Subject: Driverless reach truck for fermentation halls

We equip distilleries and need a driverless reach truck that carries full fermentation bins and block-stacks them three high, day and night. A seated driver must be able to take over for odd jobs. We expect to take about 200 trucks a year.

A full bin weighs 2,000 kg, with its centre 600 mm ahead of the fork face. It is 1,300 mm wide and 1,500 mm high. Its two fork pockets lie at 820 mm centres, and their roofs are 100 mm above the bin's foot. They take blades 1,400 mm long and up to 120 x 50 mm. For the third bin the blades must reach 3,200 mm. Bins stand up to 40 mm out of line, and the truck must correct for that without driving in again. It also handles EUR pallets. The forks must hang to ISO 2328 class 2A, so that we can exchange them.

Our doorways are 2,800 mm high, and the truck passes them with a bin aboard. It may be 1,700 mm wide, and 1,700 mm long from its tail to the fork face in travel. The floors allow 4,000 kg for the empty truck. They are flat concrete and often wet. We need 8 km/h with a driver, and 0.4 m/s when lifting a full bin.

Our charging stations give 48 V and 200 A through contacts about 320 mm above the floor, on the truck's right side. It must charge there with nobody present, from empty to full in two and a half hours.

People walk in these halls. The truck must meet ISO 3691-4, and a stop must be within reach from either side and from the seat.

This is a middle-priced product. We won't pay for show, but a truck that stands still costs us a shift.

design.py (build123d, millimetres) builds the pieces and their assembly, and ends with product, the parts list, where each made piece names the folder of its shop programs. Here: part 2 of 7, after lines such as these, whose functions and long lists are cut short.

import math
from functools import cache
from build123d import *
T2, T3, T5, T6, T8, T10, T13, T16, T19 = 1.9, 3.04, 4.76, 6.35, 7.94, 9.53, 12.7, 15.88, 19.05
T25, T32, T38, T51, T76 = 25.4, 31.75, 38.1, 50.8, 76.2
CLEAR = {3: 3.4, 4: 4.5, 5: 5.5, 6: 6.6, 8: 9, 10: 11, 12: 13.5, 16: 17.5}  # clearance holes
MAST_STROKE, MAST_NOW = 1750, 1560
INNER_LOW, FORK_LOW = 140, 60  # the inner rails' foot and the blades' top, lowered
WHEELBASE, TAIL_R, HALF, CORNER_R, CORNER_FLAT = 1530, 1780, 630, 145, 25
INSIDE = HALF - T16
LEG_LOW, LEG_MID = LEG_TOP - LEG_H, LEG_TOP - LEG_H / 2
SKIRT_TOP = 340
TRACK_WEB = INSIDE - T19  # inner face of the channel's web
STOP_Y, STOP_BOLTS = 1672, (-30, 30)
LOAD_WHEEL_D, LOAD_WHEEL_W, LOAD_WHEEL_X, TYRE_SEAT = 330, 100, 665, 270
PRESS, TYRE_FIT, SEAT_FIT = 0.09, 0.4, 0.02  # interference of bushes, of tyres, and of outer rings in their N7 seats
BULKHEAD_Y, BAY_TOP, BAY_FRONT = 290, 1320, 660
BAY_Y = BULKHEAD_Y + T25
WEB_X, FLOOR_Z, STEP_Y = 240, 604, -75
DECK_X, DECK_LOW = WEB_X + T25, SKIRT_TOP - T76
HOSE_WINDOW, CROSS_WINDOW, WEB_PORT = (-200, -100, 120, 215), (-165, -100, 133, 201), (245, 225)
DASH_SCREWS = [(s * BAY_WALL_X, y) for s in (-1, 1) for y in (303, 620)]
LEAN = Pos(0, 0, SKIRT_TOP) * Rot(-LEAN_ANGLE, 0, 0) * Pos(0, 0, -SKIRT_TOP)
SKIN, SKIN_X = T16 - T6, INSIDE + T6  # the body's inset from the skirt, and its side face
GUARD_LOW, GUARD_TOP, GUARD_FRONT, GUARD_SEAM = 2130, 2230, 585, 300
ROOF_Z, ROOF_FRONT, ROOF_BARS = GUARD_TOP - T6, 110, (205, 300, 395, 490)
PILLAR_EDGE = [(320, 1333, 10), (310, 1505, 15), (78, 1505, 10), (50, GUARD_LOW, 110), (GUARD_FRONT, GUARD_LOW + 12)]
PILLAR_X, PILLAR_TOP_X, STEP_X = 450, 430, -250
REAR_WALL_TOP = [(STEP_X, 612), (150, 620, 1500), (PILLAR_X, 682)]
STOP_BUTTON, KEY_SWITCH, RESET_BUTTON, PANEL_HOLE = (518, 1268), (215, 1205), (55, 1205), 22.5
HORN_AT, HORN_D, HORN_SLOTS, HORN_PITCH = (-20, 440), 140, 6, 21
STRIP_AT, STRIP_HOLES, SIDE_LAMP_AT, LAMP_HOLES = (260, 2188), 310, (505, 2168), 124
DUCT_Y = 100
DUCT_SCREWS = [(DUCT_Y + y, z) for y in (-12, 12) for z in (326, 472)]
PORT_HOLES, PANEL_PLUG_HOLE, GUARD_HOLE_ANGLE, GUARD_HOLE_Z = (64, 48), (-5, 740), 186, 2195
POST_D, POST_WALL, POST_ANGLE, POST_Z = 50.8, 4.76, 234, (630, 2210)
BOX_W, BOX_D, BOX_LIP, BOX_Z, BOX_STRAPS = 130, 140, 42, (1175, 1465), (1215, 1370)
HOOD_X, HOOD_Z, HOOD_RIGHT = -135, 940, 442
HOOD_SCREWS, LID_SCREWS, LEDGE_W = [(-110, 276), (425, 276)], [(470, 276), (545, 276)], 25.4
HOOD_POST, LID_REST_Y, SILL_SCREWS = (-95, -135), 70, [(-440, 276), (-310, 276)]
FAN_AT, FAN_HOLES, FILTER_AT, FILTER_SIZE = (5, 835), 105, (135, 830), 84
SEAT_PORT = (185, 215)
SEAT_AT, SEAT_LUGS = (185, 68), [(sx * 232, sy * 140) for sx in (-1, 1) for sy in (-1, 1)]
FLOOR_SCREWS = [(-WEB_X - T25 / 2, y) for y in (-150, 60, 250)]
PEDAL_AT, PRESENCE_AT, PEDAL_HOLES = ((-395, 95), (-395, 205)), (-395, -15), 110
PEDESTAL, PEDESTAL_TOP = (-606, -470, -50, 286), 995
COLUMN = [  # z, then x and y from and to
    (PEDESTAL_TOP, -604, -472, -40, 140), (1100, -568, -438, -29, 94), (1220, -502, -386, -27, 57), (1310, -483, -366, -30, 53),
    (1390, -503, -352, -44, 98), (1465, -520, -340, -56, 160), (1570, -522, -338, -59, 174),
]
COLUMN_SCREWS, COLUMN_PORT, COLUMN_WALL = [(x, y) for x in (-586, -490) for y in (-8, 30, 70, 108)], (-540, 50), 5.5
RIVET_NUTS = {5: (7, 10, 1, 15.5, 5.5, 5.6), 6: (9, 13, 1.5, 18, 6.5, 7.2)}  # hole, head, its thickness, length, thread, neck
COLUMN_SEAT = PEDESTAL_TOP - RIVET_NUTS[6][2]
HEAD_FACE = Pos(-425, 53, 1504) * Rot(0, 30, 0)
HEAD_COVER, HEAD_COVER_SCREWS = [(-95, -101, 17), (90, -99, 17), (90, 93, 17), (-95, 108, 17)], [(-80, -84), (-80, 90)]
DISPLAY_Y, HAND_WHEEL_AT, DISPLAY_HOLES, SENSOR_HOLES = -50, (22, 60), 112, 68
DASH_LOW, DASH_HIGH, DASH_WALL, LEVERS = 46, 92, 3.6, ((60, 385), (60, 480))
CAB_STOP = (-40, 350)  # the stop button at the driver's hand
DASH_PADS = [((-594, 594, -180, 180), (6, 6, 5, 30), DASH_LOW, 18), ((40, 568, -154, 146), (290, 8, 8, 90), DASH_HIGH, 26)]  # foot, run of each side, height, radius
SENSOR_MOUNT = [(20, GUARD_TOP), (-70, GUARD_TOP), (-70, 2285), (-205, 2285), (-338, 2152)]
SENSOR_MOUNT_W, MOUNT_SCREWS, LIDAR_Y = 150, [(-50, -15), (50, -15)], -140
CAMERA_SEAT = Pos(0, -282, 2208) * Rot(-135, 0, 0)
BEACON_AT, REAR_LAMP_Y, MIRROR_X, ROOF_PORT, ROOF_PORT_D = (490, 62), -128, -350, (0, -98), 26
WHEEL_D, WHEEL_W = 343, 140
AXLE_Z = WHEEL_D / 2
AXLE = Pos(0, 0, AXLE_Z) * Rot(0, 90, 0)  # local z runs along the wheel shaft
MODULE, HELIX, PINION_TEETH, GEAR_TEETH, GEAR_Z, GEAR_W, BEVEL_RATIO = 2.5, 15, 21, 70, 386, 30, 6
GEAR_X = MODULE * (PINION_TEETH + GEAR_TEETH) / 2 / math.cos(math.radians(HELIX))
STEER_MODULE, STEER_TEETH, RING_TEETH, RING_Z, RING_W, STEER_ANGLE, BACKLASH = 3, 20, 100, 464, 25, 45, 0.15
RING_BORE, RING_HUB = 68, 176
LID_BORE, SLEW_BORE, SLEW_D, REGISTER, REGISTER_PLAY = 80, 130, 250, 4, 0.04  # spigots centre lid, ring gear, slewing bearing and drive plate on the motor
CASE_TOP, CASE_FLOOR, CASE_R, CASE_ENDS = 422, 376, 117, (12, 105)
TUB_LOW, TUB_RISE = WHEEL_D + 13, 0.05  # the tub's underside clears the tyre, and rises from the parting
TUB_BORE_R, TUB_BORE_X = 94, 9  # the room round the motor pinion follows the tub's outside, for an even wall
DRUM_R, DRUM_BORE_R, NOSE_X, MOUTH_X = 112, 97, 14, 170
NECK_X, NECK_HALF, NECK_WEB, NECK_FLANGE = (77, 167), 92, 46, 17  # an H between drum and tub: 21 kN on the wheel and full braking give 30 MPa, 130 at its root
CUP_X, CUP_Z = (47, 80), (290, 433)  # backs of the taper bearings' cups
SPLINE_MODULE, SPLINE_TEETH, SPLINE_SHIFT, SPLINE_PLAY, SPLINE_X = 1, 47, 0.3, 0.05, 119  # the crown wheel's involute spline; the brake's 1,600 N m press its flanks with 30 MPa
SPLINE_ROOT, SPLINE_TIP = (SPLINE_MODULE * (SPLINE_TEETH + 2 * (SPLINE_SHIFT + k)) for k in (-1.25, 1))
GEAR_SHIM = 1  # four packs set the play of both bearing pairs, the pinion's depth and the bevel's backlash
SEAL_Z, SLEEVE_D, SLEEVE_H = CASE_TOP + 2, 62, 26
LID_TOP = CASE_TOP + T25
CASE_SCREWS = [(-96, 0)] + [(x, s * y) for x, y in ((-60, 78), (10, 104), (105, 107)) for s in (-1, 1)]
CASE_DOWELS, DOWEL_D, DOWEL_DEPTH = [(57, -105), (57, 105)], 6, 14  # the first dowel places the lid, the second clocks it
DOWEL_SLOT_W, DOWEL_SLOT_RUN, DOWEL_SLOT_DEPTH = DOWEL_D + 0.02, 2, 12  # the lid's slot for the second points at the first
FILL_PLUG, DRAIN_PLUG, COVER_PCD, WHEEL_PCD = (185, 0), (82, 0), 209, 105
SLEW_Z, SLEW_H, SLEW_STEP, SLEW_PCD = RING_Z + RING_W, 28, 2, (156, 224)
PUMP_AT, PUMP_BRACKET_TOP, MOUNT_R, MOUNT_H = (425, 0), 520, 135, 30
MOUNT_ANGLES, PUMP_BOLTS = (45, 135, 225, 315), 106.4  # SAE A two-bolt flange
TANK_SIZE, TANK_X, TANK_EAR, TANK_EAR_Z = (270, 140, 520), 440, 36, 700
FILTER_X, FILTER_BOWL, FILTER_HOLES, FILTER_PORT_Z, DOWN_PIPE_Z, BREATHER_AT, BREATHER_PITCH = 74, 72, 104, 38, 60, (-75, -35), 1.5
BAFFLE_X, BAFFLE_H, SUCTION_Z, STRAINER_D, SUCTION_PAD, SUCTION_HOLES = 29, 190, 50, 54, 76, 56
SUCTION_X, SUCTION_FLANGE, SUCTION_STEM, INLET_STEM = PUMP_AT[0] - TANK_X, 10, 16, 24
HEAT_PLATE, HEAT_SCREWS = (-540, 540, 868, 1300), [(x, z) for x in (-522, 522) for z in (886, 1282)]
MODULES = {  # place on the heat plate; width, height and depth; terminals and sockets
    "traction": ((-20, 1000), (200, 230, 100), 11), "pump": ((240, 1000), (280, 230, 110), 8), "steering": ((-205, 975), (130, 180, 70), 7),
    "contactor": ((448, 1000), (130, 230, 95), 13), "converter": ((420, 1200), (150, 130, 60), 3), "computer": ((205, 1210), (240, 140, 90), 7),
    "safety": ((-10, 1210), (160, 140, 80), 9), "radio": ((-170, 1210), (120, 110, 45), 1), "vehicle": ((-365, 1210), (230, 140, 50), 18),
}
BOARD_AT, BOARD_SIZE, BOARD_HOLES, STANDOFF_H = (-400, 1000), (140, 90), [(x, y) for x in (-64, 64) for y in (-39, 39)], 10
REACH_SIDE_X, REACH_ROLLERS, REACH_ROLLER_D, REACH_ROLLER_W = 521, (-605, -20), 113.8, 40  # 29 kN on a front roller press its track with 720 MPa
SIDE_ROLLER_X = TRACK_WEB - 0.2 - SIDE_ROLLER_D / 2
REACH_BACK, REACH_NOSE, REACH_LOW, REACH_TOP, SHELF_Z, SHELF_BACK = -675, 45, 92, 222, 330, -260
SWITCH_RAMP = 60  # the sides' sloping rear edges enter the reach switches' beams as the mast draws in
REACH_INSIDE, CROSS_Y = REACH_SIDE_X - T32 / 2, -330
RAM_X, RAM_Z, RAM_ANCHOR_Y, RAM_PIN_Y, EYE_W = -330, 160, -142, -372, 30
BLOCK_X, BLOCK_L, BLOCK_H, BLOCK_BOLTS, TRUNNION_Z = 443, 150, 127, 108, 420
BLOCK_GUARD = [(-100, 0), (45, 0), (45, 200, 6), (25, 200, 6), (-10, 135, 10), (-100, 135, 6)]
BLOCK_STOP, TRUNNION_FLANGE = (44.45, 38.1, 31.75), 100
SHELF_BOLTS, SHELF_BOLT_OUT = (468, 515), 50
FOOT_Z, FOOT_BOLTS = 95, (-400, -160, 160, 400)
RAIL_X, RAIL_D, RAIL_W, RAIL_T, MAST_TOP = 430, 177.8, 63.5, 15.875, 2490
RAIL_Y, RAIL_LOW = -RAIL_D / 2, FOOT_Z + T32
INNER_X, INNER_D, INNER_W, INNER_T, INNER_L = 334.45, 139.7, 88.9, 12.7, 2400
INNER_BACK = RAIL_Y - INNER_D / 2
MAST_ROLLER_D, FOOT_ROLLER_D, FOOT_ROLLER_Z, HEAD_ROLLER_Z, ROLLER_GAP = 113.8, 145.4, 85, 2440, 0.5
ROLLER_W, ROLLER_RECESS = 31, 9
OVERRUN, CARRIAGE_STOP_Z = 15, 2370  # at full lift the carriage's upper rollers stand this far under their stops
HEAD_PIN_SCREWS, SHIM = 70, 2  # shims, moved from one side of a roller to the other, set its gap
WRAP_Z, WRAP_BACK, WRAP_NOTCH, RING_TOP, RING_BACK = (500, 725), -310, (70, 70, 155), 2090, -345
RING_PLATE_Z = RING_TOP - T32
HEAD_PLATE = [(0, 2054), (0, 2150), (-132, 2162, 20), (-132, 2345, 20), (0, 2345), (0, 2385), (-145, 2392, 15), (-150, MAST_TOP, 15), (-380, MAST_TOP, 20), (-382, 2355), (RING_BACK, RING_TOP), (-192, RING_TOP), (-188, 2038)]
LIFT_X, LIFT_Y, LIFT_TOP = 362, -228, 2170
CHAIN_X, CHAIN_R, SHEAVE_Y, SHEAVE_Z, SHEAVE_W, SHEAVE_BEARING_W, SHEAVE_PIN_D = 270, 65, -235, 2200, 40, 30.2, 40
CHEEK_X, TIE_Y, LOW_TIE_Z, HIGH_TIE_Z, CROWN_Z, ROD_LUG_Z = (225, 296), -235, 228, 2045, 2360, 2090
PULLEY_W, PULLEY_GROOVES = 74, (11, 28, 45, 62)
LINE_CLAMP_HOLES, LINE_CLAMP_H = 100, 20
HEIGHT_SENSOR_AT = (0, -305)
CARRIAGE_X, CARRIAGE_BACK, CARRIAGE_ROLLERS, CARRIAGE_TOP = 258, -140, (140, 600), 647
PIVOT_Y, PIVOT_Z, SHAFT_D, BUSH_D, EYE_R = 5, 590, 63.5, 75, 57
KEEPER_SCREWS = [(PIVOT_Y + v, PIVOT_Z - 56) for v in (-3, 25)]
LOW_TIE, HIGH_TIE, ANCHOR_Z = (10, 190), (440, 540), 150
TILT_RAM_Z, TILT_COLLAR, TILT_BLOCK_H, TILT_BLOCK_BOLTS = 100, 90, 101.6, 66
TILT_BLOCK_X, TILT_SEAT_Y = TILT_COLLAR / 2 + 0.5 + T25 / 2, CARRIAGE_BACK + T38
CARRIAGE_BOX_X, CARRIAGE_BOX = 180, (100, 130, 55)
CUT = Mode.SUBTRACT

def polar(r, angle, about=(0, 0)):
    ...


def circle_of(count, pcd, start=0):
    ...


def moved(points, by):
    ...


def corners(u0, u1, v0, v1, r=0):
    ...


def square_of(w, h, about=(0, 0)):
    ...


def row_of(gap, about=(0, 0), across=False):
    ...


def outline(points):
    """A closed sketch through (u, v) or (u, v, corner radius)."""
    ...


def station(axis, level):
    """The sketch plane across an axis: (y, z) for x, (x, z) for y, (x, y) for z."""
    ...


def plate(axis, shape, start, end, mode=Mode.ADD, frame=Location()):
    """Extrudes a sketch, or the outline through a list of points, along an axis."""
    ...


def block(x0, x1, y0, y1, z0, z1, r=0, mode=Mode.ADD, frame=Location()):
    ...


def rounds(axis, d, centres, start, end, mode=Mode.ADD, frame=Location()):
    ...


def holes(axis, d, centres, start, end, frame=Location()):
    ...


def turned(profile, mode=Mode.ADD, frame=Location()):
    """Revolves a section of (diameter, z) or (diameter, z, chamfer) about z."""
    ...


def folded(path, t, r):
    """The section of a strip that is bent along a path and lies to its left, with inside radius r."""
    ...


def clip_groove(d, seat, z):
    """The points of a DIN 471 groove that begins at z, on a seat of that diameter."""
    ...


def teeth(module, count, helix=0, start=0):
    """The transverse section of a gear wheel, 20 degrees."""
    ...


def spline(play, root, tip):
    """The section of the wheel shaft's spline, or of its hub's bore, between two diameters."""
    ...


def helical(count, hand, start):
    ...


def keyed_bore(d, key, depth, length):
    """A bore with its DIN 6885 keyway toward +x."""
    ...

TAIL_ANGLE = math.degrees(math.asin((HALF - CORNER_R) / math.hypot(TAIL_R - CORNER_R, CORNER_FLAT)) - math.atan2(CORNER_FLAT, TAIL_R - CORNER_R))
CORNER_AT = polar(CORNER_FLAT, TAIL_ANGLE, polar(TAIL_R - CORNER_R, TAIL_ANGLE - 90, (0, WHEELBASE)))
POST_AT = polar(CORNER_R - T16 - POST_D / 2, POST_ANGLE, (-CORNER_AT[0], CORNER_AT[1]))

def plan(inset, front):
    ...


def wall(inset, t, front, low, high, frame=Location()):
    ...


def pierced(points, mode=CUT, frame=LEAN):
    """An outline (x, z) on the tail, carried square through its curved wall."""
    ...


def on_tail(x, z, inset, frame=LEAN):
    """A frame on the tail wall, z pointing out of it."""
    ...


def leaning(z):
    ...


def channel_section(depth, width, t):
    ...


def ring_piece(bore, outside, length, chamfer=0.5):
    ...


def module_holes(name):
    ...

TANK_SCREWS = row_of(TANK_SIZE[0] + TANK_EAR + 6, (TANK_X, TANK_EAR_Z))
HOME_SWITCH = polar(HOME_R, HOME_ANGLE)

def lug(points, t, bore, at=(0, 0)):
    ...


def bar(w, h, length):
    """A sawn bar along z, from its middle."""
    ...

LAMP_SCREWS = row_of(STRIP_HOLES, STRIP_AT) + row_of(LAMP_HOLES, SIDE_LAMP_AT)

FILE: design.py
@cache
def make_rear_wall():
    with BuildPart() as rear:
        wall(SKIN, T6, 0, 300, 720, LEAN)
        pierced([(STEP_X, 310), *REAR_WALL_TOP, (PILLAR_X, 310)], Mode.INTERSECT)
        split(bisect_by=Plane.XY.offset(SKIRT_TOP))
        for k in range(HORN_SLOTS):  # the horn's slanting slots fill a circle
            off = (k - (HORN_SLOTS - 1) / 2) * HORN_PITCH
            half = math.sqrt(HORN_D**2 / 4 - off**2)
            pierced([(*polar(u, 120, polar(off + v, 30, HORN_AT)), 3) for u, v, _ in corners(-half, half, -4, 4)])
    return rear.part


@cache
def make_guard_band():
    seam = 270 + math.degrees(math.asin(GUARD_SEAM / (TAIL_R - T13)))
    with BuildPart() as band:
        wall(SKIN, T6, 720, 2000, 2300, LEAN)
        plate("x", [(-300, GUARD_LOW), (50, GUARD_LOW), PILLAR_EDGE[-1], (GUARD_FRONT, ROOF_Z), (-300, ROOF_Z)], -HALF, HALF, Mode.INTERSECT)
        plate("z", [(0, WHEELBASE), polar(2000, seam, (0, WHEELBASE)), (900, -400), (900, WHEELBASE)], 1900, 2400, CUT, LEAN)
        holes("x", 5, LAMP_SCREWS, -HALF, -INSIDE)
        holes("x", 10, [STRIP_AT, SIDE_LAMP_AT], -HALF, -INSIDE)
        holes("x", 10, [(0, GUARD_HOLE_Z)], CORNER_R - T32, CORNER_R, LEAN * Pos(-CORNER_AT[0], CORNER_AT[1]) * Rot(0, 0, GUARD_HOLE_ANGLE))
    return band.part


@cache
def make_roof_plate():
    with BuildPart() as roof:
        plate("z", Pos(0, leaning(ROOF_Z)) * plan(SKIN, GUARD_FRONT - leaning(ROOF_Z)), 0, T6)
        block(40 - INSIDE, INSIDE - 40, ROOF_FRONT, GUARD_FRONT - 40, 0, T6, 30, CUT)
        holes("z", 6, MOUNT_SCREWS, 0, T6)
        holes("z", 5, row_of(LAMP_HOLES, (0, REAR_LAMP_Y)) + row_of(104, BEACON_AT), 0, T6)
        holes("z", 20, [BEACON_AT], 0, T6)
        holes("z", ROOF_PORT_D, [ROOF_PORT], 0, T6)
    return roof.part


@cache
def make_roof_bar():
    with BuildPart() as slat:
        plate("y", corners(-INSIDE, INSIDE, -63.5, 0), -T10 / 2, T10 / 2)
        holes("y", 24, row_of(2 * INSIDE - 60, (0, -36)), -T10, T10)  # for the lamps' cables
        holes("y", 6, row_of(40, (MIRROR_X, -40)), -T10, T10)
    return slat.part


@cache
def make_guard_front():
    with BuildPart() as front:
        plate("y", corners(-INSIDE, INSIDE, PILLAR_EDGE[-1][1] - ROOF_Z, 0), -T10, 0)
    return front.part


@cache
def make_post():
    with BuildPart() as post:
        rounds("z", POST_D, [(0, 0)], 0, POST_Z[1] - POST_Z[0])
        holes("z", POST_D - 2 * POST_WALL, [(0, 0)], 0, POST_Z[1] - POST_Z[0])
    return post.part


LINER_W = 2 * (CORNER_R - T16) * math.sin(math.radians(45 - TAIL_ANGLE / 2))
LINER_AT = LEAN * Pos(*CORNER_AT) * Rot(0, 0, TAIL_ANGLE / 2 - 45) * Pos((CORNER_R - T16) * math.cos(math.radians(45 - TAIL_ANGLE / 2)) - T3, 0, 990)


@cache
def make_pillar_liner():  # closes the cable way in the corner
    with BuildPart() as liner:
        plate("x", corners(-LINER_W / 2, LINER_W / 2, 0, 1150), 0, T3)
    return liner.part


BOX_AT = LEAN * Pos(POST_AT[0] - 38, POST_AT[1] - POST_D / 2, BOX_Z[0])
BOX_STRAP_HOLES = [(38 + s * (POST_D + 6) / 2, z - BOX_Z[0]) for z in BOX_STRAPS for s in (-1, 1)]


@cache
def make_pendant_box():
    with BuildPart() as box:
        plate("z", folded([(BOX_W, 0), (0, 0), (0, -BOX_D), (BOX_W, -BOX_D)], T2, T2), T2, BOX_Z[1] - BOX_Z[0] - T2)
        holes("y", CLEAR[6], BOX_STRAP_HOLES, -T2, 0)
    return box.part


@cache
def make_box_end():
    with BuildPart() as end:
        plate("z", [(BOX_W, 0), (0, 0, 2 * T2), (0, -BOX_D, 2 * T2), (BOX_W, -BOX_D)], 0, T2)
    return end.part


@cache
def make_box_lip():  # keeps the pendant in
    with BuildPart() as lip:
        plate("x", corners(-BOX_D, 0, 0, BOX_LIP, 2), 0, T2)
    return lip.part


@cache
def make_cable_duct():
    with BuildPart() as duct:
        plate("x", corners(-22, 22, 316, 482, 4), -T6, 0)
        holes("x", CLEAR[5], moved(DUCT_SCREWS, (-DUCT_Y, 0)), -T6, 0)
    return duct.part


FAN_SEAT, FILTER_SEAT = on_tail(*FAN_AT, SKIN + T3), on_tail(*FILTER_AT, SKIN)


@cache
def make_hood_wall():
    with BuildPart() as hood:
        wall(SKIN, T3, 0, 580, 980, LEAN)
        pierced([(HOOD_X, 1000), (HOOD_X, 616), *moved(REAR_WALL_TOP[1:2], (0, 1.5)), (HOOD_RIGHT, 682), (HOOD_RIGHT, 1000)], Mode.INTERSECT)
        split(bisect_by=Plane.XY.offset(HOOD_Z), keep=Keep.BOTTOM)
        for k in range(6):  # the fan's grille
            plate("z", [polar(20, 60 * k + 15), polar(60, 60 * k + 5), polar(60, 60 * k + 30), polar(60, 60 * k + 55), polar(20, 60 * k + 45)], -10, 10, CUT, FAN_SEAT)
        holes("z", CLEAR[4], square_of(FAN_HOLES, FAN_HOLES), -10, 10, FAN_SEAT)
        block(-32, 32, -32, 32, -10, 10, 4, CUT, FILTER_SEAT)
    return hood.part


def tail_y(x, z, inset):
    return WHEELBASE - math.sqrt((TAIL_R - inset) ** 2 - x**2) + leaning(z)


@cache
def make_hood_side():
    low, back = 628, SKIN + T3 + 0.1
    with BuildPart() as side:
        plate("x", [(tail_y(HOOD_X + 1, low, back), low), (BULKHEAD_Y - 2, low), (BULKHEAD_Y - 2, HOOD_Z - T16), (BULKHEAD_Y - LEDGE_W - 2, HOOD_Z - T16), (BULKHEAD_Y - LEDGE_W - 2, HOOD_Z), (tail_y(HOOD_X + 1, HOOD_Z, back), HOOD_Z)], 0, T3)
    return side.part


@cache
def make_hood_top():
    with BuildPart() as top:
        plate("z", Pos(0, leaning(HOOD_Z)) * plan(SKIN, BULKHEAD_Y - 2 - leaning(HOOD_Z)), 0, T10)
        block(HOOD_X, HOOD_RIGHT - 2, -TAIL_R, BAY_Y, 0, T10, mode=Mode.INTERSECT)
        holes("z", 8, moved(SEAT_LUGS, SEAT_AT), 0, T10)
        holes("z", CLEAR[8], [*HOOD_SCREWS, HOOD_POST], 0, T10)
        holes("z", 16, [SEAT_PORT], 0, T10)
    return top.part


@cache
def make_bay_lid():
    with BuildPart() as lid:
        plate("z", [(HOOD_RIGHT, BULKHEAD_Y - 2), (HOOD_RIGHT, -150), (520, -128), (INSIDE - 12, -12), (INSIDE - 2, 20), (INSIDE - 2, BULKHEAD_Y - 2)], 0, T5)
        holes("z", CLEAR[8], LID_SCREWS, 0, T5)
    return lid.part


@cache
def make_floor_plate():
    with BuildPart() as floor:
        plate("z", [(8 - INSIDE, BULKHEAD_Y - 2), (8 - INSIDE, -20), (17 - INSIDE, STEP_Y + 12), (POST_AT[0] + 20, STEP_Y + 12, 10), (POST_AT[0] + 36, STEP_Y, 10), (-DECK_X, STEP_Y, 10), (-DECK_X, -200), (HOOD_X - 2, -214), (HOOD_X - 2, BULKHEAD_Y - 2)], 0, T6)
        holes("z", CLEAR[8], FLOOR_SCREWS + SILL_SCREWS, 0, T6)
        holes("z", 5, [p for at in (*PEDAL_AT, PRESENCE_AT) for p in row_of(PEDAL_HOLES, at)], 0, T6)
        holes("z", 16, [*PEDAL_AT, PRESENCE_AT], 0, T6)
        holes("z", 50, [(-560, 100)], 0, T6)
    return floor.part


@cache
def make_pedestal():
    x0, x1, y0, y1 = PEDESTAL
    with BuildPart() as pedestal:
        plate("z", folded([(x0, y0), (x1, y0), (x1, y1)], T3, 40), 0, COLUMN_SEAT - T6 - FLOOR_Z - T6)
    return pedestal.part


@cache
def make_pedestal_top():
    x0, x1, y0, y1 = PEDESTAL
    with BuildPart() as top:
        plate("z", [(x0, y0), (x1 + 6, y0, 14), (x1 + 6, y1, 6), (x0, y1)], -T6, 0)
        holes("z", CLEAR[6], COLUMN_SCREWS, -T6, 0)
        holes("z", 50, [COLUMN_PORT], -T6, 0)
    return top.part


def column_form(inset):
    """The column's skin or, inset, its inside: a cubic runs through the rows."""
    slopes = [[(b - a) / (after[0] - before[0]) for a, b in zip(before, after)] for before, after in zip(COLUMN[:1] + COLUMN, COLUMN[1:] + COLUMN[-1:])]
    sections = []
    for low, high, low_slope, high_slope in zip(COLUMN, COLUMN[1:], slopes, slopes[1:]):
        rise = high[0] - low[0]
        for t in (0, 1 / 3, 2 / 3, 1)[bool(sections):]:
            sides = []
            for k, way in zip(range(1, 5), (1, -1, 1, -1)):
                mean = (high[k] - low[k]) / rise
                second, third = 3 * mean - 2 * low_slope[k] - high_slope[k], low_slope[k] + high_slope[k] - 2 * mean
                sides.append(low[k] + rise * t * (low_slope[k] + t * second + t * t * third) + way * inset * math.hypot(1, low_slope[k] + 2 * t * second + 3 * t * t * third))
            sections.append(Plane.XY.offset(low[0] + rise * t) * outline(corners(*sides, 26 - inset)))
    with BuildPart() as form:
        loft(sections)
        split(bisect_by=Plane(HEAD_FACE).offset(-inset), keep=Keep.BOTTOM)
        if inset:
            split(bisect_by=Plane.XY.offset(PEDESTAL_TOP + inset))
        fillet([edge for face in form.faces().filter_by(GeomType.PLANE) for edge in face.edges()], 9 - inset)
    return form.part


CONSOLE_SCREWS = row_of(DISPLAY_HOLES, (0, DISPLAY_Y)) + row_of(SENSOR_HOLES, HAND_WHEEL_AT)
CONSOLE_PORTS = ((40.5, [HAND_WHEEL_AT]), (25, [(0, DISPLAY_Y)]))


@cache
def make_steering_column():
    with BuildPart() as column:
        add(column_form(0))
        add(column_form(COLUMN_WALL), mode=CUT)
        holes("z", 50, [COLUMN_PORT], PEDESTAL_TOP, PEDESTAL_TOP + COLUMN_WALL + 1)
        holes("z", RIVET_NUTS[6][0], COLUMN_SCREWS, PEDESTAL_TOP, PEDESTAL_TOP + COLUMN_WALL + 1)
        for d, at in (*CONSOLE_PORTS, (RIVET_NUTS[5][0], CONSOLE_SCREWS + HEAD_COVER_SCREWS)):
            holes("z", d, at, -COLUMN_WALL - 1, 1, HEAD_FACE)
    return column.part


@cache
def make_head_cover():
    with BuildPart() as cover:
        plate("z", HEAD_COVER, 0, T2)
        for d, at in (*CONSOLE_PORTS, (CLEAR[5], CONSOLE_SCREWS + HEAD_COVER_SCREWS)):
            holes("z", d, at, 0, T2)
    return cover.part


DASH_Y = (BULKHEAD_Y + BAY_FRONT) / 2


def dash_form(inset):
    """The dashboard's raised shape: a long desk, and an arm rest that ramps up from it at the right."""
    pads = []
    for sides, runs, high, r in DASH_PADS:
        def level(z):
            edges = [side + s * (run * z + inset * math.hypot(run, high)) / high for side, run, s in zip(sides, runs, (1, -1, 1, -1))]
            return Plane.XY.offset(z) * outline(corners(*edges))

        with BuildPart() as pad:
            loft([level(0), level(high - inset)], ruled=True)
            fillet(pad.edges().filter_by(lambda edge: edge.center().Z > 1), r - inset)
        pads.append(pad.part)
    with BuildPart() as form:
        add(pads)
    return form.part


@cache
def make_dashboard():
    with BuildPart() as dash:
        add(dash_form(0))
        block(1 - INSIDE, INSIDE - 1, BULKHEAD_Y - DASH_Y - 3, BAY_FRONT - DASH_Y + T3, 0, DASH_WALL)
        add(dash_form(DASH_WALL), mode=CUT)
        holes("z", CLEAR[5], moved(DASH_SCREWS, (0, -DASH_Y)), 0, DASH_WALL)
        holes("z", PANEL_HOLE, moved([*LEVERS, CAB_STOP], (0, -DASH_Y)), 0, DASH_HIGH)
    return dash.part


LIDAR_SCREWS, CAMERA_SCREWS = row_of(116, (0, LIDAR_Y)), row_of(128)


@cache
def make_sensor_mount():
    with BuildPart() as mount:
        plate("x", folded(SENSOR_MOUNT[::-1], T6, 8), -SENSOR_MOUNT_W / 2, SENSOR_MOUNT_W / 2)
        holes("z", CLEAR[6], MOUNT_SCREWS, GUARD_TOP, GUARD_TOP + T6)
        holes("z", 5, LIDAR_SCREWS, SENSOR_MOUNT[2][1], SENSOR_MOUNT[2][1] + T6)
        holes("z", 20, [(0, LIDAR_Y)], SENSOR_MOUNT[2][1], SENSOR_MOUNT[2][1] + T6)
        holes("z", 5, CAMERA_SCREWS, -T6, 0, CAMERA_SEAT)
    return mount.part


@cache
def make_mount_cheek():
    (front, top), (knee, _), low = SENSOR_MOUNT[2], SENSOR_MOUNT[3], GUARD_TOP + 4
    with BuildPart() as cheek:
        plate("x", [(front, low), (front, top, 9), (knee, top, 9), (knee - top + low, low)], -T5 / 2, T5 / 2)
    return cheek.part


# ======== Drive unit ========
def tub_plan(r):
    return corners(CASE_ENDS[0] - r, CASE_ENDS[1] + r, -r, r, r - 0.5)


def neck_section(y):
    """The neck's outline at that distance from the parting; it runs into the tub with a fillet each side."""
    draft, top = 0.026 * abs(y), TUB_LOW + TUB_RISE * abs(y) + 1
    near, far = NECK_X[0] + draft, NECK_X[1] - draft
    return station("y", y) * outline([(near + 7, AXLE_Z + 30), (far, AXLE_Z + 30), (far, top, 10), (far + 11, top), (far + 11, top + 8), (near - 11, top + 8), (near - 11, top), (near, top, 10), (near, AXLE_Z + 100)])


def neck_pocket(y):
    """The pocket between the neck's flanges follows the drum below and the tub above."""
    inset = NECK_FLANGE + 0.04 * (NECK_HALF - abs(y))
    return station("y", y) * outline(corners(NECK_X[0] + inset, NECK_X[1] - inset, AXLE_Z + math.sqrt(DRUM_R**2 - y**2) + 8, TUB_LOW + TUB_RISE * abs(y) - 2, 12))


def case_body(stock=0):
    """The casting's outside; stock is added to the faces that are machined."""
    with BuildPart() as pocket:
        loft([neck_pocket(y) for y in (NECK_WEB, NECK_HALF + 1)], ruled=True)
        fillet(pocket.faces().sort_by(Axis.Y)[0].edges(), 6)
    with BuildPart() as neck:
        loft([neck_section(y) for y in (-NECK_HALF, 0, NECK_HALF)], ruled=True)
        add([pocket.part, pocket.part.mirror(Plane.XZ)], mode=CUT)
    with BuildPart() as body:
        turned([(0, NOSE_X - stock), (116, NOSE_X - stock), (120, 72, 5), (2 * DRUM_R, 80, 3), (2 * DRUM_R, MOUTH_X + stock), (0, MOUTH_X + stock)], frame=AXLE)
        plate("z", tub_plan(CASE_R), TUB_LOW, CASE_TOP + stock)
        for side in (-1, 1):
            plate("x", [(0, TUB_LOW), (side * 120, TUB_LOW), (side * 120, TUB_LOW + 120 * TUB_RISE)], -CASE_R, 2 * CASE_R, CUT)
        add(neck.part)
    return body.part


def case_room(past=0):
    """What the core leaves; past carries it out of the three mouths."""
    lean, small, large = math.degrees(math.asin((DRUM_BORE_R - TUB_BORE_R) / (GEAR_X - TUB_BORE_X))), (TUB_BORE_X, 0), (GEAR_X, 0)
    with BuildPart() as room:
        turned([(0, NOSE_X - past), (74, NOSE_X - past), (74, 96), (2 * DRUM_BORE_R, 99, 2), (2 * DRUM_BORE_R, MOUTH_X + past), (0, MOUTH_X + past)], frame=AXLE)
        rounds("z", 56, [(GEAR_X, 0)], AXLE_Z + 80, CASE_FLOOR)
        rounds("z", 2 * TUB_BORE_R, [small], CASE_FLOOR, CASE_TOP + past)
        rounds("z", 2 * DRUM_BORE_R, [large], CASE_FLOOR, CASE_TOP + past)
        plate("z", [polar(TUB_BORE_R, 90 + lean, small), polar(TUB_BORE_R, -90 - lean, small), polar(DRUM_BORE_R, -90 - lean, large), polar(DRUM_BORE_R, 90 + lean, large)], CASE_FLOOR, CASE_TOP + past)
        fillet(room.faces().filter_by(Plane.XY).sort_by(Axis.Z)[-2].outer_wire().edges(), 4)
    return room.part


@cache
def make_gear_case():
    with BuildPart() as case:
        add(case_body())
        add(case_room(), mode=CUT)
        holes("z", 90 - SEAT_FIT, [(0, 0)], NOSE_X, CUP_X[0], AXLE)
        holes("z", 90 - SEAT_FIT, [(0, 0)], CUP_X[1], 100, AXLE)
        holes("z", 68 - SEAT_FIT, [(GEAR_X, 0)], CUP_Z[0], CASE_FLOOR)
        holes("z", 8, CASE_SCREWS, CASE_TOP - 20, CASE_TOP)
        holes("z", DOWEL_D, CASE_DOWELS, CASE_TOP - DOWEL_DEPTH, CASE_TOP)
        holes("z", 6, circle_of(8, COVER_PCD, 22.5), MOUTH_X - 14, MOUTH_X, AXLE)
    return case.part


@cache
def make_case_lid():
    with BuildPart() as lid:
        plate("z", tub_plan(CASE_R), 0, T25)
        holes("z", LID_BORE, [(0, 0)], 0, T25)
        holes("z", 90 - SEAT_FIT, [(0, 0)], 0, SEAL_Z + 10 - CASE_TOP)
        holes("z", 55 - SEAT_FIT, [(GEAR_X, 0)], 0, CUP_Z[1] + GEAR_SHIM - CASE_TOP)
        holes("z", 46, [(GEAR_X, 0)], 0, CUP_Z[1] - CASE_TOP + 4)
        holes("z", CLEAR[8], CASE_SCREWS, 0, T25)
        holes("z", DOWEL_D, CASE_DOWELS[:1], 0, T25)
        with BuildSketch(), Locations(CASE_DOWELS[1]):
            SlotCenterToCenter(DOWEL_SLOT_RUN, DOWEL_SLOT_W, rotation=90)
        extrude(amount=DOWEL_SLOT_DEPTH, mode=CUT)
        holes("z", 10, circle_of(8, SLEW_PCD[0], 22.5), T25 - 18, T25)  # blind, to keep the oil in
        holes("z", 12, [FILL_PLUG], 0, T25)
    return lid.part


@cache
def make_case_cover():
    with BuildPart() as cover:
        rounds("z", 2 * DRUM_R, [(0, 0)], 0, T13)
        holes("z", CLEAR[6], circle_of(8, COVER_PCD, 22.5), 0, T13)
        holes("z", 12, [DRAIN_PLUG], 0, T13)
    return cover.part


CONE_X = (CUP_X[0] - 21.75, CUP_X[1] + 21.75)  # backs of the 30210 cones
CROWN_END = 154


def wheel_shaft_blank():
    """A ramped neck between the spline and the cone's seat lets the hob run out."""
    end, neck, pilot = CROWN_END - 1, SPLINE_ROOT - 0.1, SPLINE_X - 13
    with BuildPart() as blank:
        turned([(0, -20), (59.95, -20, 1), (59.95, -8), (135, -8, 1), (135, 8, 1), (62, 8), (62, CONE_X[0], 1), (50.015, CONE_X[0]), (50.015, CONE_X[1] - 2), (49.98, CONE_X[1] - 1),
                (49.98, pilot), (neck, pilot + 3), (neck, SPLINE_X), (SPLINE_TIP, SPLINE_X + 1), (SPLINE_TIP, end, 1), (42.5, end), (42.5, CROWN_END + 2), (45, CROWN_END + 2, 0.8), (45, CROWN_END + 12, 1.2), (0, CROWN_END + 12)])
    return blank.part


@cache
def make_wheel_shaft():
    with BuildPart() as shaft:
        add(wheel_shaft_blank())
        holes("z", 12, circle_of(6, WHEEL_PCD), -8, 8)
        plate("z", outline(corners(-30, 30, -30, 30)) - spline(SPLINE_PLAY, SPLINE_ROOT, SPLINE_TIP + 0.2), SPLINE_X, CROWN_END, CUT)
    return shaft.part


CONE_GAP = CONE_X[1] - CONE_X[0] - 2 * 20


@cache
def make_cone_spacer():  # the crown nut is tightened solid against it
    return ring_piece(50.2, 58, CONE_GAP - GEAR_SHIM)


@cache
def make_seal_sleeve():  # wider than the pinion, which passes through the lid's seal ahead of it; retaining compound holds it and keeps the oil in
    with BuildPart() as sleeve:
        turned([(35.05, 0, 0.5), (44, 0, 0.5), (44, 3), (SLEEVE_D, 3, 2), (SLEEVE_D, SLEEVE_H, 0.5), (35.05, SLEEVE_H, 0.5)])
    return sleeve.part


@cache
def make_drive_hub():
    seat, half = TYRE_SEAT + TYRE_FIT, WHEEL_W / 2
    with BuildPart() as hub:
        turned([(250, -half), (seat, -half, 1.5), (seat, half, 1.5), (250, half), (240, -8), (60, -8, 1), (60, -28, 1), (240, -28)])
        holes("z", CLEAR[12], circle_of(6, WHEEL_PCD), -28, -8)
    return hub.part

@cache
def make_motor_pinion():
    with BuildPart() as pinion:
        helical(PINION_TEETH, 1, 0)
        keyed_bore(24, 8, 3.3, GEAR_W)
    return pinion.part


@cache
def make_helical_wheel():
    with BuildPart() as wheel:
        helical(GEAR_TEETH, -1, 0)
        keyed_bore(35, 10, 3.3, GEAR_W)
    return wheel.part


@cache
def make_steering_pinion():
    with BuildPart() as pinion:
        plate("z", teeth(STEER_MODULE, STEER_TEETH), 0, RING_W)
        keyed_bore(24, 8, 3.3, RING_W)
    return pinion.part


def ring_hub():
    """The ring gear's hub with a spigot for the lid and one for the slewing bearing."""
    low, lid, slew = LID_TOP - RING_Z, LID_BORE - REGISTER_PLAY, SLEW_BORE - REGISTER_PLAY
    with BuildPart() as hub:
        turned([(RING_BORE, low - REGISTER, 0.5), (lid, low - REGISTER, 0.5), (lid, low), (RING_HUB, low), (RING_HUB, RING_W), (slew, RING_W), (slew, RING_W + REGISTER, 0.5), (RING_BORE, RING_W + REGISTER, 0.5)])
    return hub.part


@cache
def make_ring_gear():
    with BuildPart() as ring:
        plate("z", teeth(STEER_MODULE, RING_TEETH), 0, RING_W)
        holes("z", SLEW_BORE, [(0, 0)], 0, RING_W)
        add(ring_hub())
        holes("z", CLEAR[10], circle_of(8, SLEW_PCD[0], 22.5), LID_TOP - RING_Z, RING_W)
        holes("z", 6, [HOME_SWITCH], 0, RING_W)  # a screw head here trips the home switch
    return ring.part


# ======== Hydraulic unit and electrics ========
MOUNTS = [polar(MOUNT_R, a) for a in MOUNT_ANGLES]


@cache
def make_pump_bracket():
    high = PUMP_BRACKET_TOP - SKIRT_TOP
    with BuildPart() as bracket:
        plate("y", folded([(140, 0), (140, high), (-140, high), (-140, 0)], T8, 10), -120, 120)
        holes("z", 170, [(0, 0)], high - T8, high)
        holes("z", 8, MOUNTS, high - T8, high)
        plate("x", [(-70, high - 45, 12), (0, 20, 20), (70, high - 45, 12)], -141, 141, CUT)
    return bracket.part


TANK_HALF, TANK_FRONT, TANK_BACK, TANK_ROOF = TANK_SIZE[0] / 2, -TANK_SIZE[1] / 2, TANK_SIZE[1] / 2 - T3, TANK_SIZE[2] - T8
TANK_PLAN = [(-TANK_HALF, TANK_BACK), (-TANK_HALF, TANK_FRONT, 2 * T3), (TANK_HALF, TANK_FRONT, 2 * T3), (TANK_HALF, TANK_BACK)]
SUCTION_AT = (SUCTION_X, SUCTION_Z)
SUCTION_SCREWS, FILTER_SCREWS = square_of(SUCTION_HOLES, SUCTION_HOLES, SUCTION_AT), row_of(FILTER_HOLES, (FILTER_X, 0), True)


@cache
def make_oil_tank():  # front and sides; all the tank's seams are welded oil-tight
    with BuildPart() as tank:
        plate("z", folded([p[:2] for p in TANK_PLAN], T3, T3), T3, TANK_ROOF)
        holes("y", STRAINER_D + 2, [SUCTION_AT], TANK_FRONT, TANK_FRONT + T3)
        holes("y", CLEAR[6], SUCTION_SCREWS, TANK_FRONT, TANK_FRONT + T3)
    return tank.part


@cache
def make_tank_floor():
    with BuildPart() as floor:
        plate("z", TANK_PLAN, 0, T3)
    return floor.part


@cache
def make_tank_top():
    with BuildPart() as top:
        plate("z", TANK_PLAN, 0, T8)
        holes("z", FILTER_BOWL + 4, [(FILTER_X, 0)], 0, T8)
        holes("z", 6, FILTER_SCREWS, 0, T8)
        holes("z", 22, [BREATHER_AT], 0, T8)
    return top.part


@cache
def make_tank_back():  # its ears are screwed to the bulkhead
    ears_z = TANK_EAR_Z - SKIRT_TOP
    with BuildPart() as back:
        plate("y", corners(-TANK_HALF, TANK_HALF, 0, TANK_SIZE[2]), 0, T3)
        plate("y", corners(-TANK_HALF - TANK_EAR, TANK_HALF + TANK_EAR, ears_z - 30, ears_z + 30, 10), 0, T3)
        holes("y", CLEAR[6], moved(TANK_SCREWS, (-TANK_X, -SKIRT_TOP)), 0, T3)
    return back.part


@cache
def make_tank_baffle():  # the cut corner drains the return chamber
    front = TANK_FRONT + T3
    with BuildPart() as baffle:
        plate("x", [(front, T3), (TANK_BACK - 12, T3), (TANK_BACK, T3 + 12), (TANK_BACK, BAFFLE_H), (front, BAFFLE_H)], 0, T3)
    return baffle.part


@cache
def make_suction_pad():  # inside the tank, welded round its edge and in its bore; its threads are blind
    half = SUCTION_PAD / 2
    with BuildPart() as pad:
        plate("y", moved(corners(-half, half, -half, half, 8), SUCTION_AT), 0, T19)
        holes("y", STRAINER_D + 2, [SUCTION_AT], 0, T19)
        holes("y", 6, SUCTION_SCREWS, 0, 15)
    return pad.part


@cache
def make_heat_plate():
    with BuildPart() as sink:
        plate("y", corners(*HEAT_PLATE, 8), 0, T13)
        holes("y", CLEAR[8], HEAT_SCREWS, 0, T13)
        holes("y", 6, [p for name in MODULES for p in module_holes(name)], 0, T13)
        holes("y", 3, moved(BOARD_HOLES, BOARD_AT), 0, T13)
    return sink.part


@cache
def make_relay_board():
    with BuildPart() as board:
        block(-BOARD_SIZE[0] / 2, BOARD_SIZE[0] / 2, -BOARD_SIZE[1] / 2, BOARD_SIZE[1] / 2, 0, 1.6)
        holes("z", 3.2, BOARD_HOLES, 0, 1.6)
    return board.part


# ======== Reach carriage ========
SPIGOT = 25  # stubs are located in a drilled hole and welded round their collar


@cache
def make_reach_side():
    with BuildPart() as side:
        plate("x", [(REACH_BACK, REACH_LOW), (REACH_NOSE, REACH_LOW), (REACH_NOSE, SHELF_Z), (SHELF_BACK, SHELF_Z), (SHELF_BACK - SWITCH_RAMP, REACH_TOP, 20), (REACH_BACK, REACH_TOP)], -T32 / 2, T32 / 2)
        holes("x", SPIGOT, [(y, LEG_MID) for y in REACH_ROLLERS], -T32, T32)
    return side.part


def stub(collar, width=ROLLER_W):
    with BuildPart() as piece:
        turned([(0, -12), (SPIGOT - 0.1, -12, 1), (SPIGOT - 0.1, 0), (58, 0), (58, collar - SHIM, 1), (44.98, collar - SHIM), *clip_groove(45, 44.98, collar + width - ROLLER_RECESS + SHIM), (44.98, collar + width - 1, 1), (0, collar + width - 1)])
    return piece.part


REACH_ROLLER_X = TRACK_WEB - ROLLER_GAP - REACH_ROLLER_W
FOOT_ROLLER_X = RAIL_X - RAIL_T - ROLLER_GAP - ROLLER_W
CARRIAGE_ROLLER_X = INNER_X - INNER_T - ROLLER_GAP - ROLLER_W
HEAD_ROLLER_X = INNER_X + INNER_T + ROLLER_GAP + ROLLER_W
REACH_SEAT, ROLLER_SEAT = REACH_ROLLER_W - ROLLER_RECESS, ROLLER_W - ROLLER_RECESS


@cache
def make_reach_stub():
    return stub(REACH_ROLLER_X - REACH_SIDE_X - T32 / 2, REACH_ROLLER_W)


@cache
def make_side_lug():  # its roller takes the carriage's yaw on the channel's web
    root = REACH_SIDE_X + T32 / 2 - SIDE_ROLLER_X
    with BuildPart() as piece:
        plate("z", [(root, -32), (17, -22, 14), (17, 22, 14), (root, 32)], -T19, 0)
        holes("z", 22, [(0, 0)], -T19, 0)
    return piece.part


@cache
def make_cross_plate():
    with BuildPart() as cross:
        plate("y", corners(-REACH_INSIDE, REACH_INSIDE, REACH_LOW, REACH_TOP), 0, T38)
        plate("y", corners(*CROSS_WINDOW, 12), 0, T38, CUT)
        holes("y", CLEAR[16], [(x, FOOT_Z + T32 / 2) for x in FOOT_BOLTS], 0, T38)
    return cross.part


@cache
def make_reach_floor():
    out = REACH_SIDE_X + T32 / 2
    with BuildPart() as floor:
        block(-out, out, REACH_BACK, CROSS_Y + T38, -T19, 0)
    return floor.part


@cache
def make_rod_lug():
    return lug([(-38, -38, 30), (CROSS_Y - RAM_PIN_Y, -45), (CROSS_Y - RAM_PIN_Y, 45), (-38, 38, 30)], T19, 25)


def clevis_pin(d, grip):
    with BuildPart() as pin:
        turned([(0, -5), (d + 8, -5, 1), (d + 8, 0), (d - 0.15, 0), *clip_groove(d, d - 0.15, grip), (d - 0.15, grip + 5, 1), (0, grip + 5)])
    return pin.part


CLEVIS_X = EYE_W / 2 + 0.5 + T19  # half the width over two lugs
CLEVIS_GRIP = 2 * CLEVIS_X + 0.4


@cache
def make_cylinder_pin():
    return clevis_pin(25, CLEVIS_GRIP)


BLOCK_SCREWS = row_of(BLOCK_BOLTS, (0, RAIL_Y), True)
SHELF_X = (RAIL_X + 2, REACH_SIDE_X + T32 / 2)


@cache
def make_mast_shelf():
    with BuildPart() as shelf:
        block(*SHELF_X, SHELF_BACK, REACH_NOSE, -T25 / 2, T25 / 2)
        holes("z", 16, moved(BLOCK_SCREWS, (BLOCK_X + T51 / 2, 0)), -T25, T25)
        holes("y", 12, [(x, 0) for x in SHELF_BOLTS], SHELF_BACK, SHELF_BACK + 28)
    return shelf.part


@cache
def make_mast_block():
    seat = TRUNNION_Z - SHELF_Z - T25
    with BuildPart() as mast_block:
        block(-T51 / 2, T51 / 2, -BLOCK_L / 2, BLOCK_L / 2, 0, BLOCK_H)
        holes("x", 60, [(0, seat)], -T51, T51)
        holes("z", CLEAR[16], row_of(BLOCK_BOLTS, across=True), 0, BLOCK_H)
    return mast_block.part


@cache
def make_block_stop():  # the mast block bears on it; its 8 mm fillets take the 47 kN of a stop with the load up at 70 MPa
    return bar(*BLOCK_STOP)


@cache
def make_block_bush():
    return ring_piece(50, 60 + PRESS, 50)


@cache
def make_block_guard():
    with BuildPart() as guard:
        plate("x", BLOCK_GUARD, -T6 / 2, T6 / 2)
    return guard.part


# ======== Outer mast ========
@cache
def make_outer_rail():
    with BuildPart() as rail:
        plate("z", channel_section(RAIL_D, RAIL_W, RAIL_T), RAIL_LOW, MAST_TOP)
        holes("x", SPIGOT, [(0, TRUNNION_Z)], -RAIL_T, 0)
        holes("x", 50, [(0, HEAD_ROLLER_Z)], -RAIL_T, 0)
        holes("x", 10, row_of(HEAD_PIN_SCREWS, (0, HEAD_ROLLER_Z)), -RAIL_T, 0)
    return rail.part


@cache
def make_mast_foot():
    back = CROSS_Y + T38
    with BuildPart() as foot:
        plate("z", [(-RAIL_X, back), (RAIL_X, back), (RAIL_X, 0), (294, 0), (294, -205, 12), (-294, -205, 12), (-294, 0), (-RAIL_X, 0)], 0, T32)
        holes("z", CLEAR[12], row_of(2 * LIFT_X, (0, LIFT_Y)), 0, T32)
        holes("y", 16, [(x, T32 / 2) for x in FOOT_BOLTS], back, back + 28)
    return foot.part


@cache
def make_trunnion():  # a 10 mm fillet round its flange takes a rated lift's 32 kN with 20 MPa of bending and 14 of shear
    flange = BLOCK_X - RAIL_X - 0.2
    with BuildPart() as trunnion:
        turned([(0, -12), (SPIGOT - 0.1, -12, 1), (SPIGOT - 0.1, 0), (TRUNNION_FLANGE, 0), (TRUNNION_FLANGE, flange, 1), (49.85, flange, 1), (49.85, flange + 50, 1.5), (0, flange + 50)])
    return trunnion.part


@cache
def make_wrap_band():
    x = RAIL_X + T16
    with BuildPart() as band:
        plate("z", folded([(-x, 0), (-x, WRAP_BACK), (x, WRAP_BACK), (x, 0)], T16, 48), 0, WRAP_Z[1] - WRAP_Z[0])
        plate("y", corners(-120, 120, 130, 165, 17), WRAP_BACK, WRAP_BACK + T16, CUT)
        plate("x", corners(-WRAP_NOTCH[0], T25, *WRAP_NOTCH[1:], 18), -x, x, CUT)
    return band.part


CHAIN_REAR, CHAIN_FRONT = SHEAVE_Y - CHAIN_R, SHEAVE_Y + CHAIN_R
PULLEY_X = CHEEK_X[0] - 0.5
LINE_CLAMPS = row_of(2 * PULLEY_X - PULLEY_GROOVES[0] - PULLEY_GROOVES[-1], (0, CHAIN_REAR))


@cache
def make_ring_plate():
    x, neck = RAIL_X + T19, CHEEK_X[1] + T19 + 3
    with BuildPart() as ring:
        plate("z", [(-x, RING_BACK, 10), (x, RING_BACK, 10), (x, -192), (RAIL_X, -192), (RAIL_X, -RAIL_D), (neck, -RAIL_D), (neck, -252, 10), (-neck, -252, 10), (-neck, -RAIL_D), (-RAIL_X, -RAIL_D), (-RAIL_X, -192), (-x, -192)], 0, T32)
        holes("z", 67, row_of(2 * LIFT_X, (0, LIFT_Y)), 0, T32)
        holes("z", CLEAR[16], row_of(2 * CHAIN_X, (0, CHAIN_REAR)), 0, T32)
        for side in (-1, 1):
            block(*sorted((side * 148, side * 226)), CHAIN_REAR - 12, CHAIN_REAR + 28, 0, T32, 10, CUT)
        holes("z", 6, row_of(96, HEIGHT_SENSOR_AT) + [p for at in LINE_CLAMPS for p in row_of(LINE_CLAMP_HOLES, at)], T32 - 18, T32)
    return ring.part


@cache
def make_head_plate():
    with BuildPart() as head:
        plate("x", moved(HEAD_PLATE, (0, -RING_PLATE_Z)), -T19 / 2, T19 / 2)
    return head.part


@cache
def make_top_tie():
    return bar(T19, 69.85, 2 * RAIL_X)


@cache
def make_cylinder_clamp():
    with BuildPart() as clamp:
        plate("z", folded([(0, 0), (0, -100), (45, -100)], T5, T6), -25, 25)
    return clamp.part


@cache
def make_head_pin():
    reach = RAIL_X - HEAD_ROLLER_X - SHIM
    with BuildPart() as pin:
        turned([(0, 10), (92, 10, 1), (92, 0), (49.9, 0), (49.9, -reach, 0.5), (44.98, -reach), (44.98, -reach - 26, 1), (0, -reach - 26)])
        holes("z", CLEAR[10], row_of(HEAD_PIN_SCREWS, across=True), 0, 10)
    return pin.part


# ======== Inner mast; each I rail is two rolled channels back to back, stitch-welded outside the masked tracks ========
CARRIAGE_STOP_BOLTS = [(y, CARRIAGE_STOP_Z) for y in STOP_BOLTS]


@cache
def make_inner_channel():
    with BuildPart() as channel:
        plate("z", channel_section(INNER_D, INNER_W / 2, INNER_T), 0, INNER_L)
        holes("x", SPIGOT, [(0, FOOT_ROLLER_Z)], -INNER_T, 0)
        holes("x", 10, CARRIAGE_STOP_BOLTS, -INNER_T, 0)
    return channel.part


@cache
def make_carriage_stop():  # shuts the track above the fork carriage
    low = FORK_LOW - INNER_LOW + MAST_STROKE + CARRIAGE_ROLLERS[1] + MAST_ROLLER_D / 2 + OVERRUN
    with BuildPart() as stop:
        plate("x", corners(-50, 50, low - CARRIAGE_STOP_Z, 30, 3), -T19 / 2, T19 / 2)
        holes("x", CLEAR[10], [(y, 0) for y in STOP_BOLTS], -T19, T19)
    return stop.part


@cache
def make_foot_stub():
    return stub(FOOT_ROLLER_X - INNER_X - INNER_T)


@cache
def make_tie_bracket():
    with BuildPart() as bracket:
        plate("x", [(0, -80), (0, 80), (TIE_Y - T13 - INNER_BACK, 50, 8), (TIE_Y - T13 - INNER_BACK, -50, 8)], 0, T19)
    return bracket.part


@cache
def make_inner_tie():
    return bar(T19, 82.55, 2 * CHEEK_X[1])


@cache
def make_outer_cheek():  # both cheeks are reamed in line after welding
    low, top = HIGH_TIE_Z - 50 - SHEAVE_Z, CROWN_Z + T19 - SHEAVE_Z
    return lug([(INNER_BACK - SHEAVE_Y, low), (INNER_BACK - SHEAVE_Y, top), (-40, top, 20), (-45, -60, 30), (-18, low, 8)], T19, SHEAVE_PIN_D)


@cache
def make_inner_cheek():
    low, top = HIGH_TIE_Z + 82.55 / 2 - SHEAVE_Z, CROWN_Z - SHEAVE_Z
    return lug([(-20, low), (20, low), (45, -40, 30), (30, top), (-35, top), (-45, -40, 30)], T19, SHEAVE_PIN_D)


@cache
def make_crown_tie():
    return bar(69.85, T19, 2 * CHEEK_X[1])


@cache
def make_lift_lug():
    start = CHEEK_X[1] + T19 - LIFT_X
    with BuildPart() as seat:
        plate("z", [(start, -34), (32, -34, 20), (32, 34, 20), (start, 34)], 0, T32)
        holes("z", CLEAR[16], [(0, 0)], 0, T32)
    return seat.part


SHEAVE_GRIP = CHEEK_X[1] + T19 - PULLEY_X + PULLEY_W + 0.4


@cache
def make_sheave_pin():
    d = SHEAVE_PIN_D - 0.04
    with BuildPart() as pin:
        turned([(0, -6), (50, -6, 1), (50, 0), (d, 0), *clip_groove(SHEAVE_PIN_D, d, SHEAVE_GRIP), (d, SHEAVE_GRIP + 6, 1), (0, SHEAVE_GRIP + 6)])
    return pin.part


@cache
def make_sheave():
    tread, rim, half = 2 * CHAIN_R - 16, 2 * CHAIN_R + 10, SHEAVE_W / 2
    with BuildPart() as sheave:
        turned([(72, -half, 0.5), (rim, -half, 0.5), (rim, 3 - half), (tread, 3 - half), (tread, half - 3), (rim, half - 3), (rim, half, 0.5), (80 - SEAT_FIT, half, 1), (80 - SEAT_FIT, -SHEAVE_BEARING_W / 2), (72, -SHEAVE_BEARING_W / 2)])
    return sheave.part


SHEAVE_SPACER_L = (CHEEK_X[1] - CHEEK_X[0] - T19 - SHEAVE_BEARING_W) / 2 - GEAR_SHIM - 0.1


@cache
def make_sheave_spacer():  # a shim pack each side makes up what the welded cheeks leave
    return ring_piece(40.2, 50, SHEAVE_SPACER_L)


@cache
def make_hose_pulley():
    tread, rim = 2 * CHAIN_R - 13, 2 * CHAIN_R + 14
    grooves = [p for z in PULLEY_GROOVES for p in ((rim, z - 7), (tread, z - 7), (tread, z + 7), (rim, z + 7))]
    with BuildPart() as pulley:
        turned([(40.25, 0, 1), (rim, 0, 1), *grooves, (rim, PULLEY_W, 1), (40.25, PULLEY_W, 1)])
    return pulley.part


# ======== Fork carriage, tilt frame and shift frame ========
@cache
def make_carriage_side():
    nose = PIVOT_Y + EYE_R
    with BuildPart() as side:
        plate("x", [(CARRIAGE_BACK, LOW_TIE[0]), (20, LOW_TIE[0], 15), (20, 150), (nose, PIVOT_Z - EYE_R), (nose, CARRIAGE_TOP, 35), (CARRIAGE_BACK, CARRIAGE_TOP, 15)], -T25 / 2, T25 / 2)
        holes("x", SPIGOT, [(RAIL_Y, z) for z in CARRIAGE_ROLLERS], -T25, T25)
        holes("x", BUSH_D, [(PIVOT_Y, PIVOT_Z)], -T25, T25)
        holes("x", 8, KEEPER_SCREWS, -T25, T25)
        holes("z", 6, [(0, PIVOT_Y)], PIVOT_Z, CARRIAGE_TOP)  # grease way
    return side.part


@cache
def make_carriage_stub():
    return stub(CARRIAGE_ROLLER_X - CARRIAGE_X - T25)


TILT_BOLTS = square_of(2 * TILT_BLOCK_X, TILT_BLOCK_BOLTS, (0, TILT_RAM_Z))
BUSH_BORE = SHAFT_D + 0.24  # 0.18 once pressed in; the laden shaft's slope takes 0.1 of it


def box_screws(x):
    return row_of(CARRIAGE_BOX[1] - 16, (x, TILT_RAM_Z), True)


@cache
def make_low_tie():
    with BuildPart() as tie:
        plate("y", corners(-CARRIAGE_X, CARRIAGE_X, *LOW_TIE), 0, T38)
        holes("y", 86, [(0, TILT_RAM_Z)], 0, T38)
        holes("y", 44, [(100, TILT_RAM_Z + 50)], 0, T38)
        holes("y", 12, TILT_BOLTS, T38 - 28, T38)
        holes("y", 6, box_screws(CARRIAGE_BOX_X) + box_screws(-CARRIAGE_BOX_X), 0, 18)
    return tie.part


@cache
def make_trunnion_block():
    with BuildPart() as seat:
        Box(T25, T51, TILT_BLOCK_H)
        holes("x", 30, [(0, 0)], -T25, T25)
        holes("y", CLEAR[12], row_of(TILT_BLOCK_BOLTS, across=True), -T51, T51)
    return seat.part


@cache
def make_shaft_keeper():  # takes the drag of the sideshift from the shaft's end
    with BuildPart() as keeper:
        plate("x", corners(PIVOT_Y - 17, PIVOT_Y + 39, PIVOT_Z - 80, PIVOT_Z + 10, 6), -T10 / 2, T10 / 2)
        holes("x", CLEAR[8], KEEPER_SCREWS, -T10, T10)
    return keeper.part


@cache
def make_high_tie():
    return bar(T25, 101.6, 2 * CARRIAGE_X)
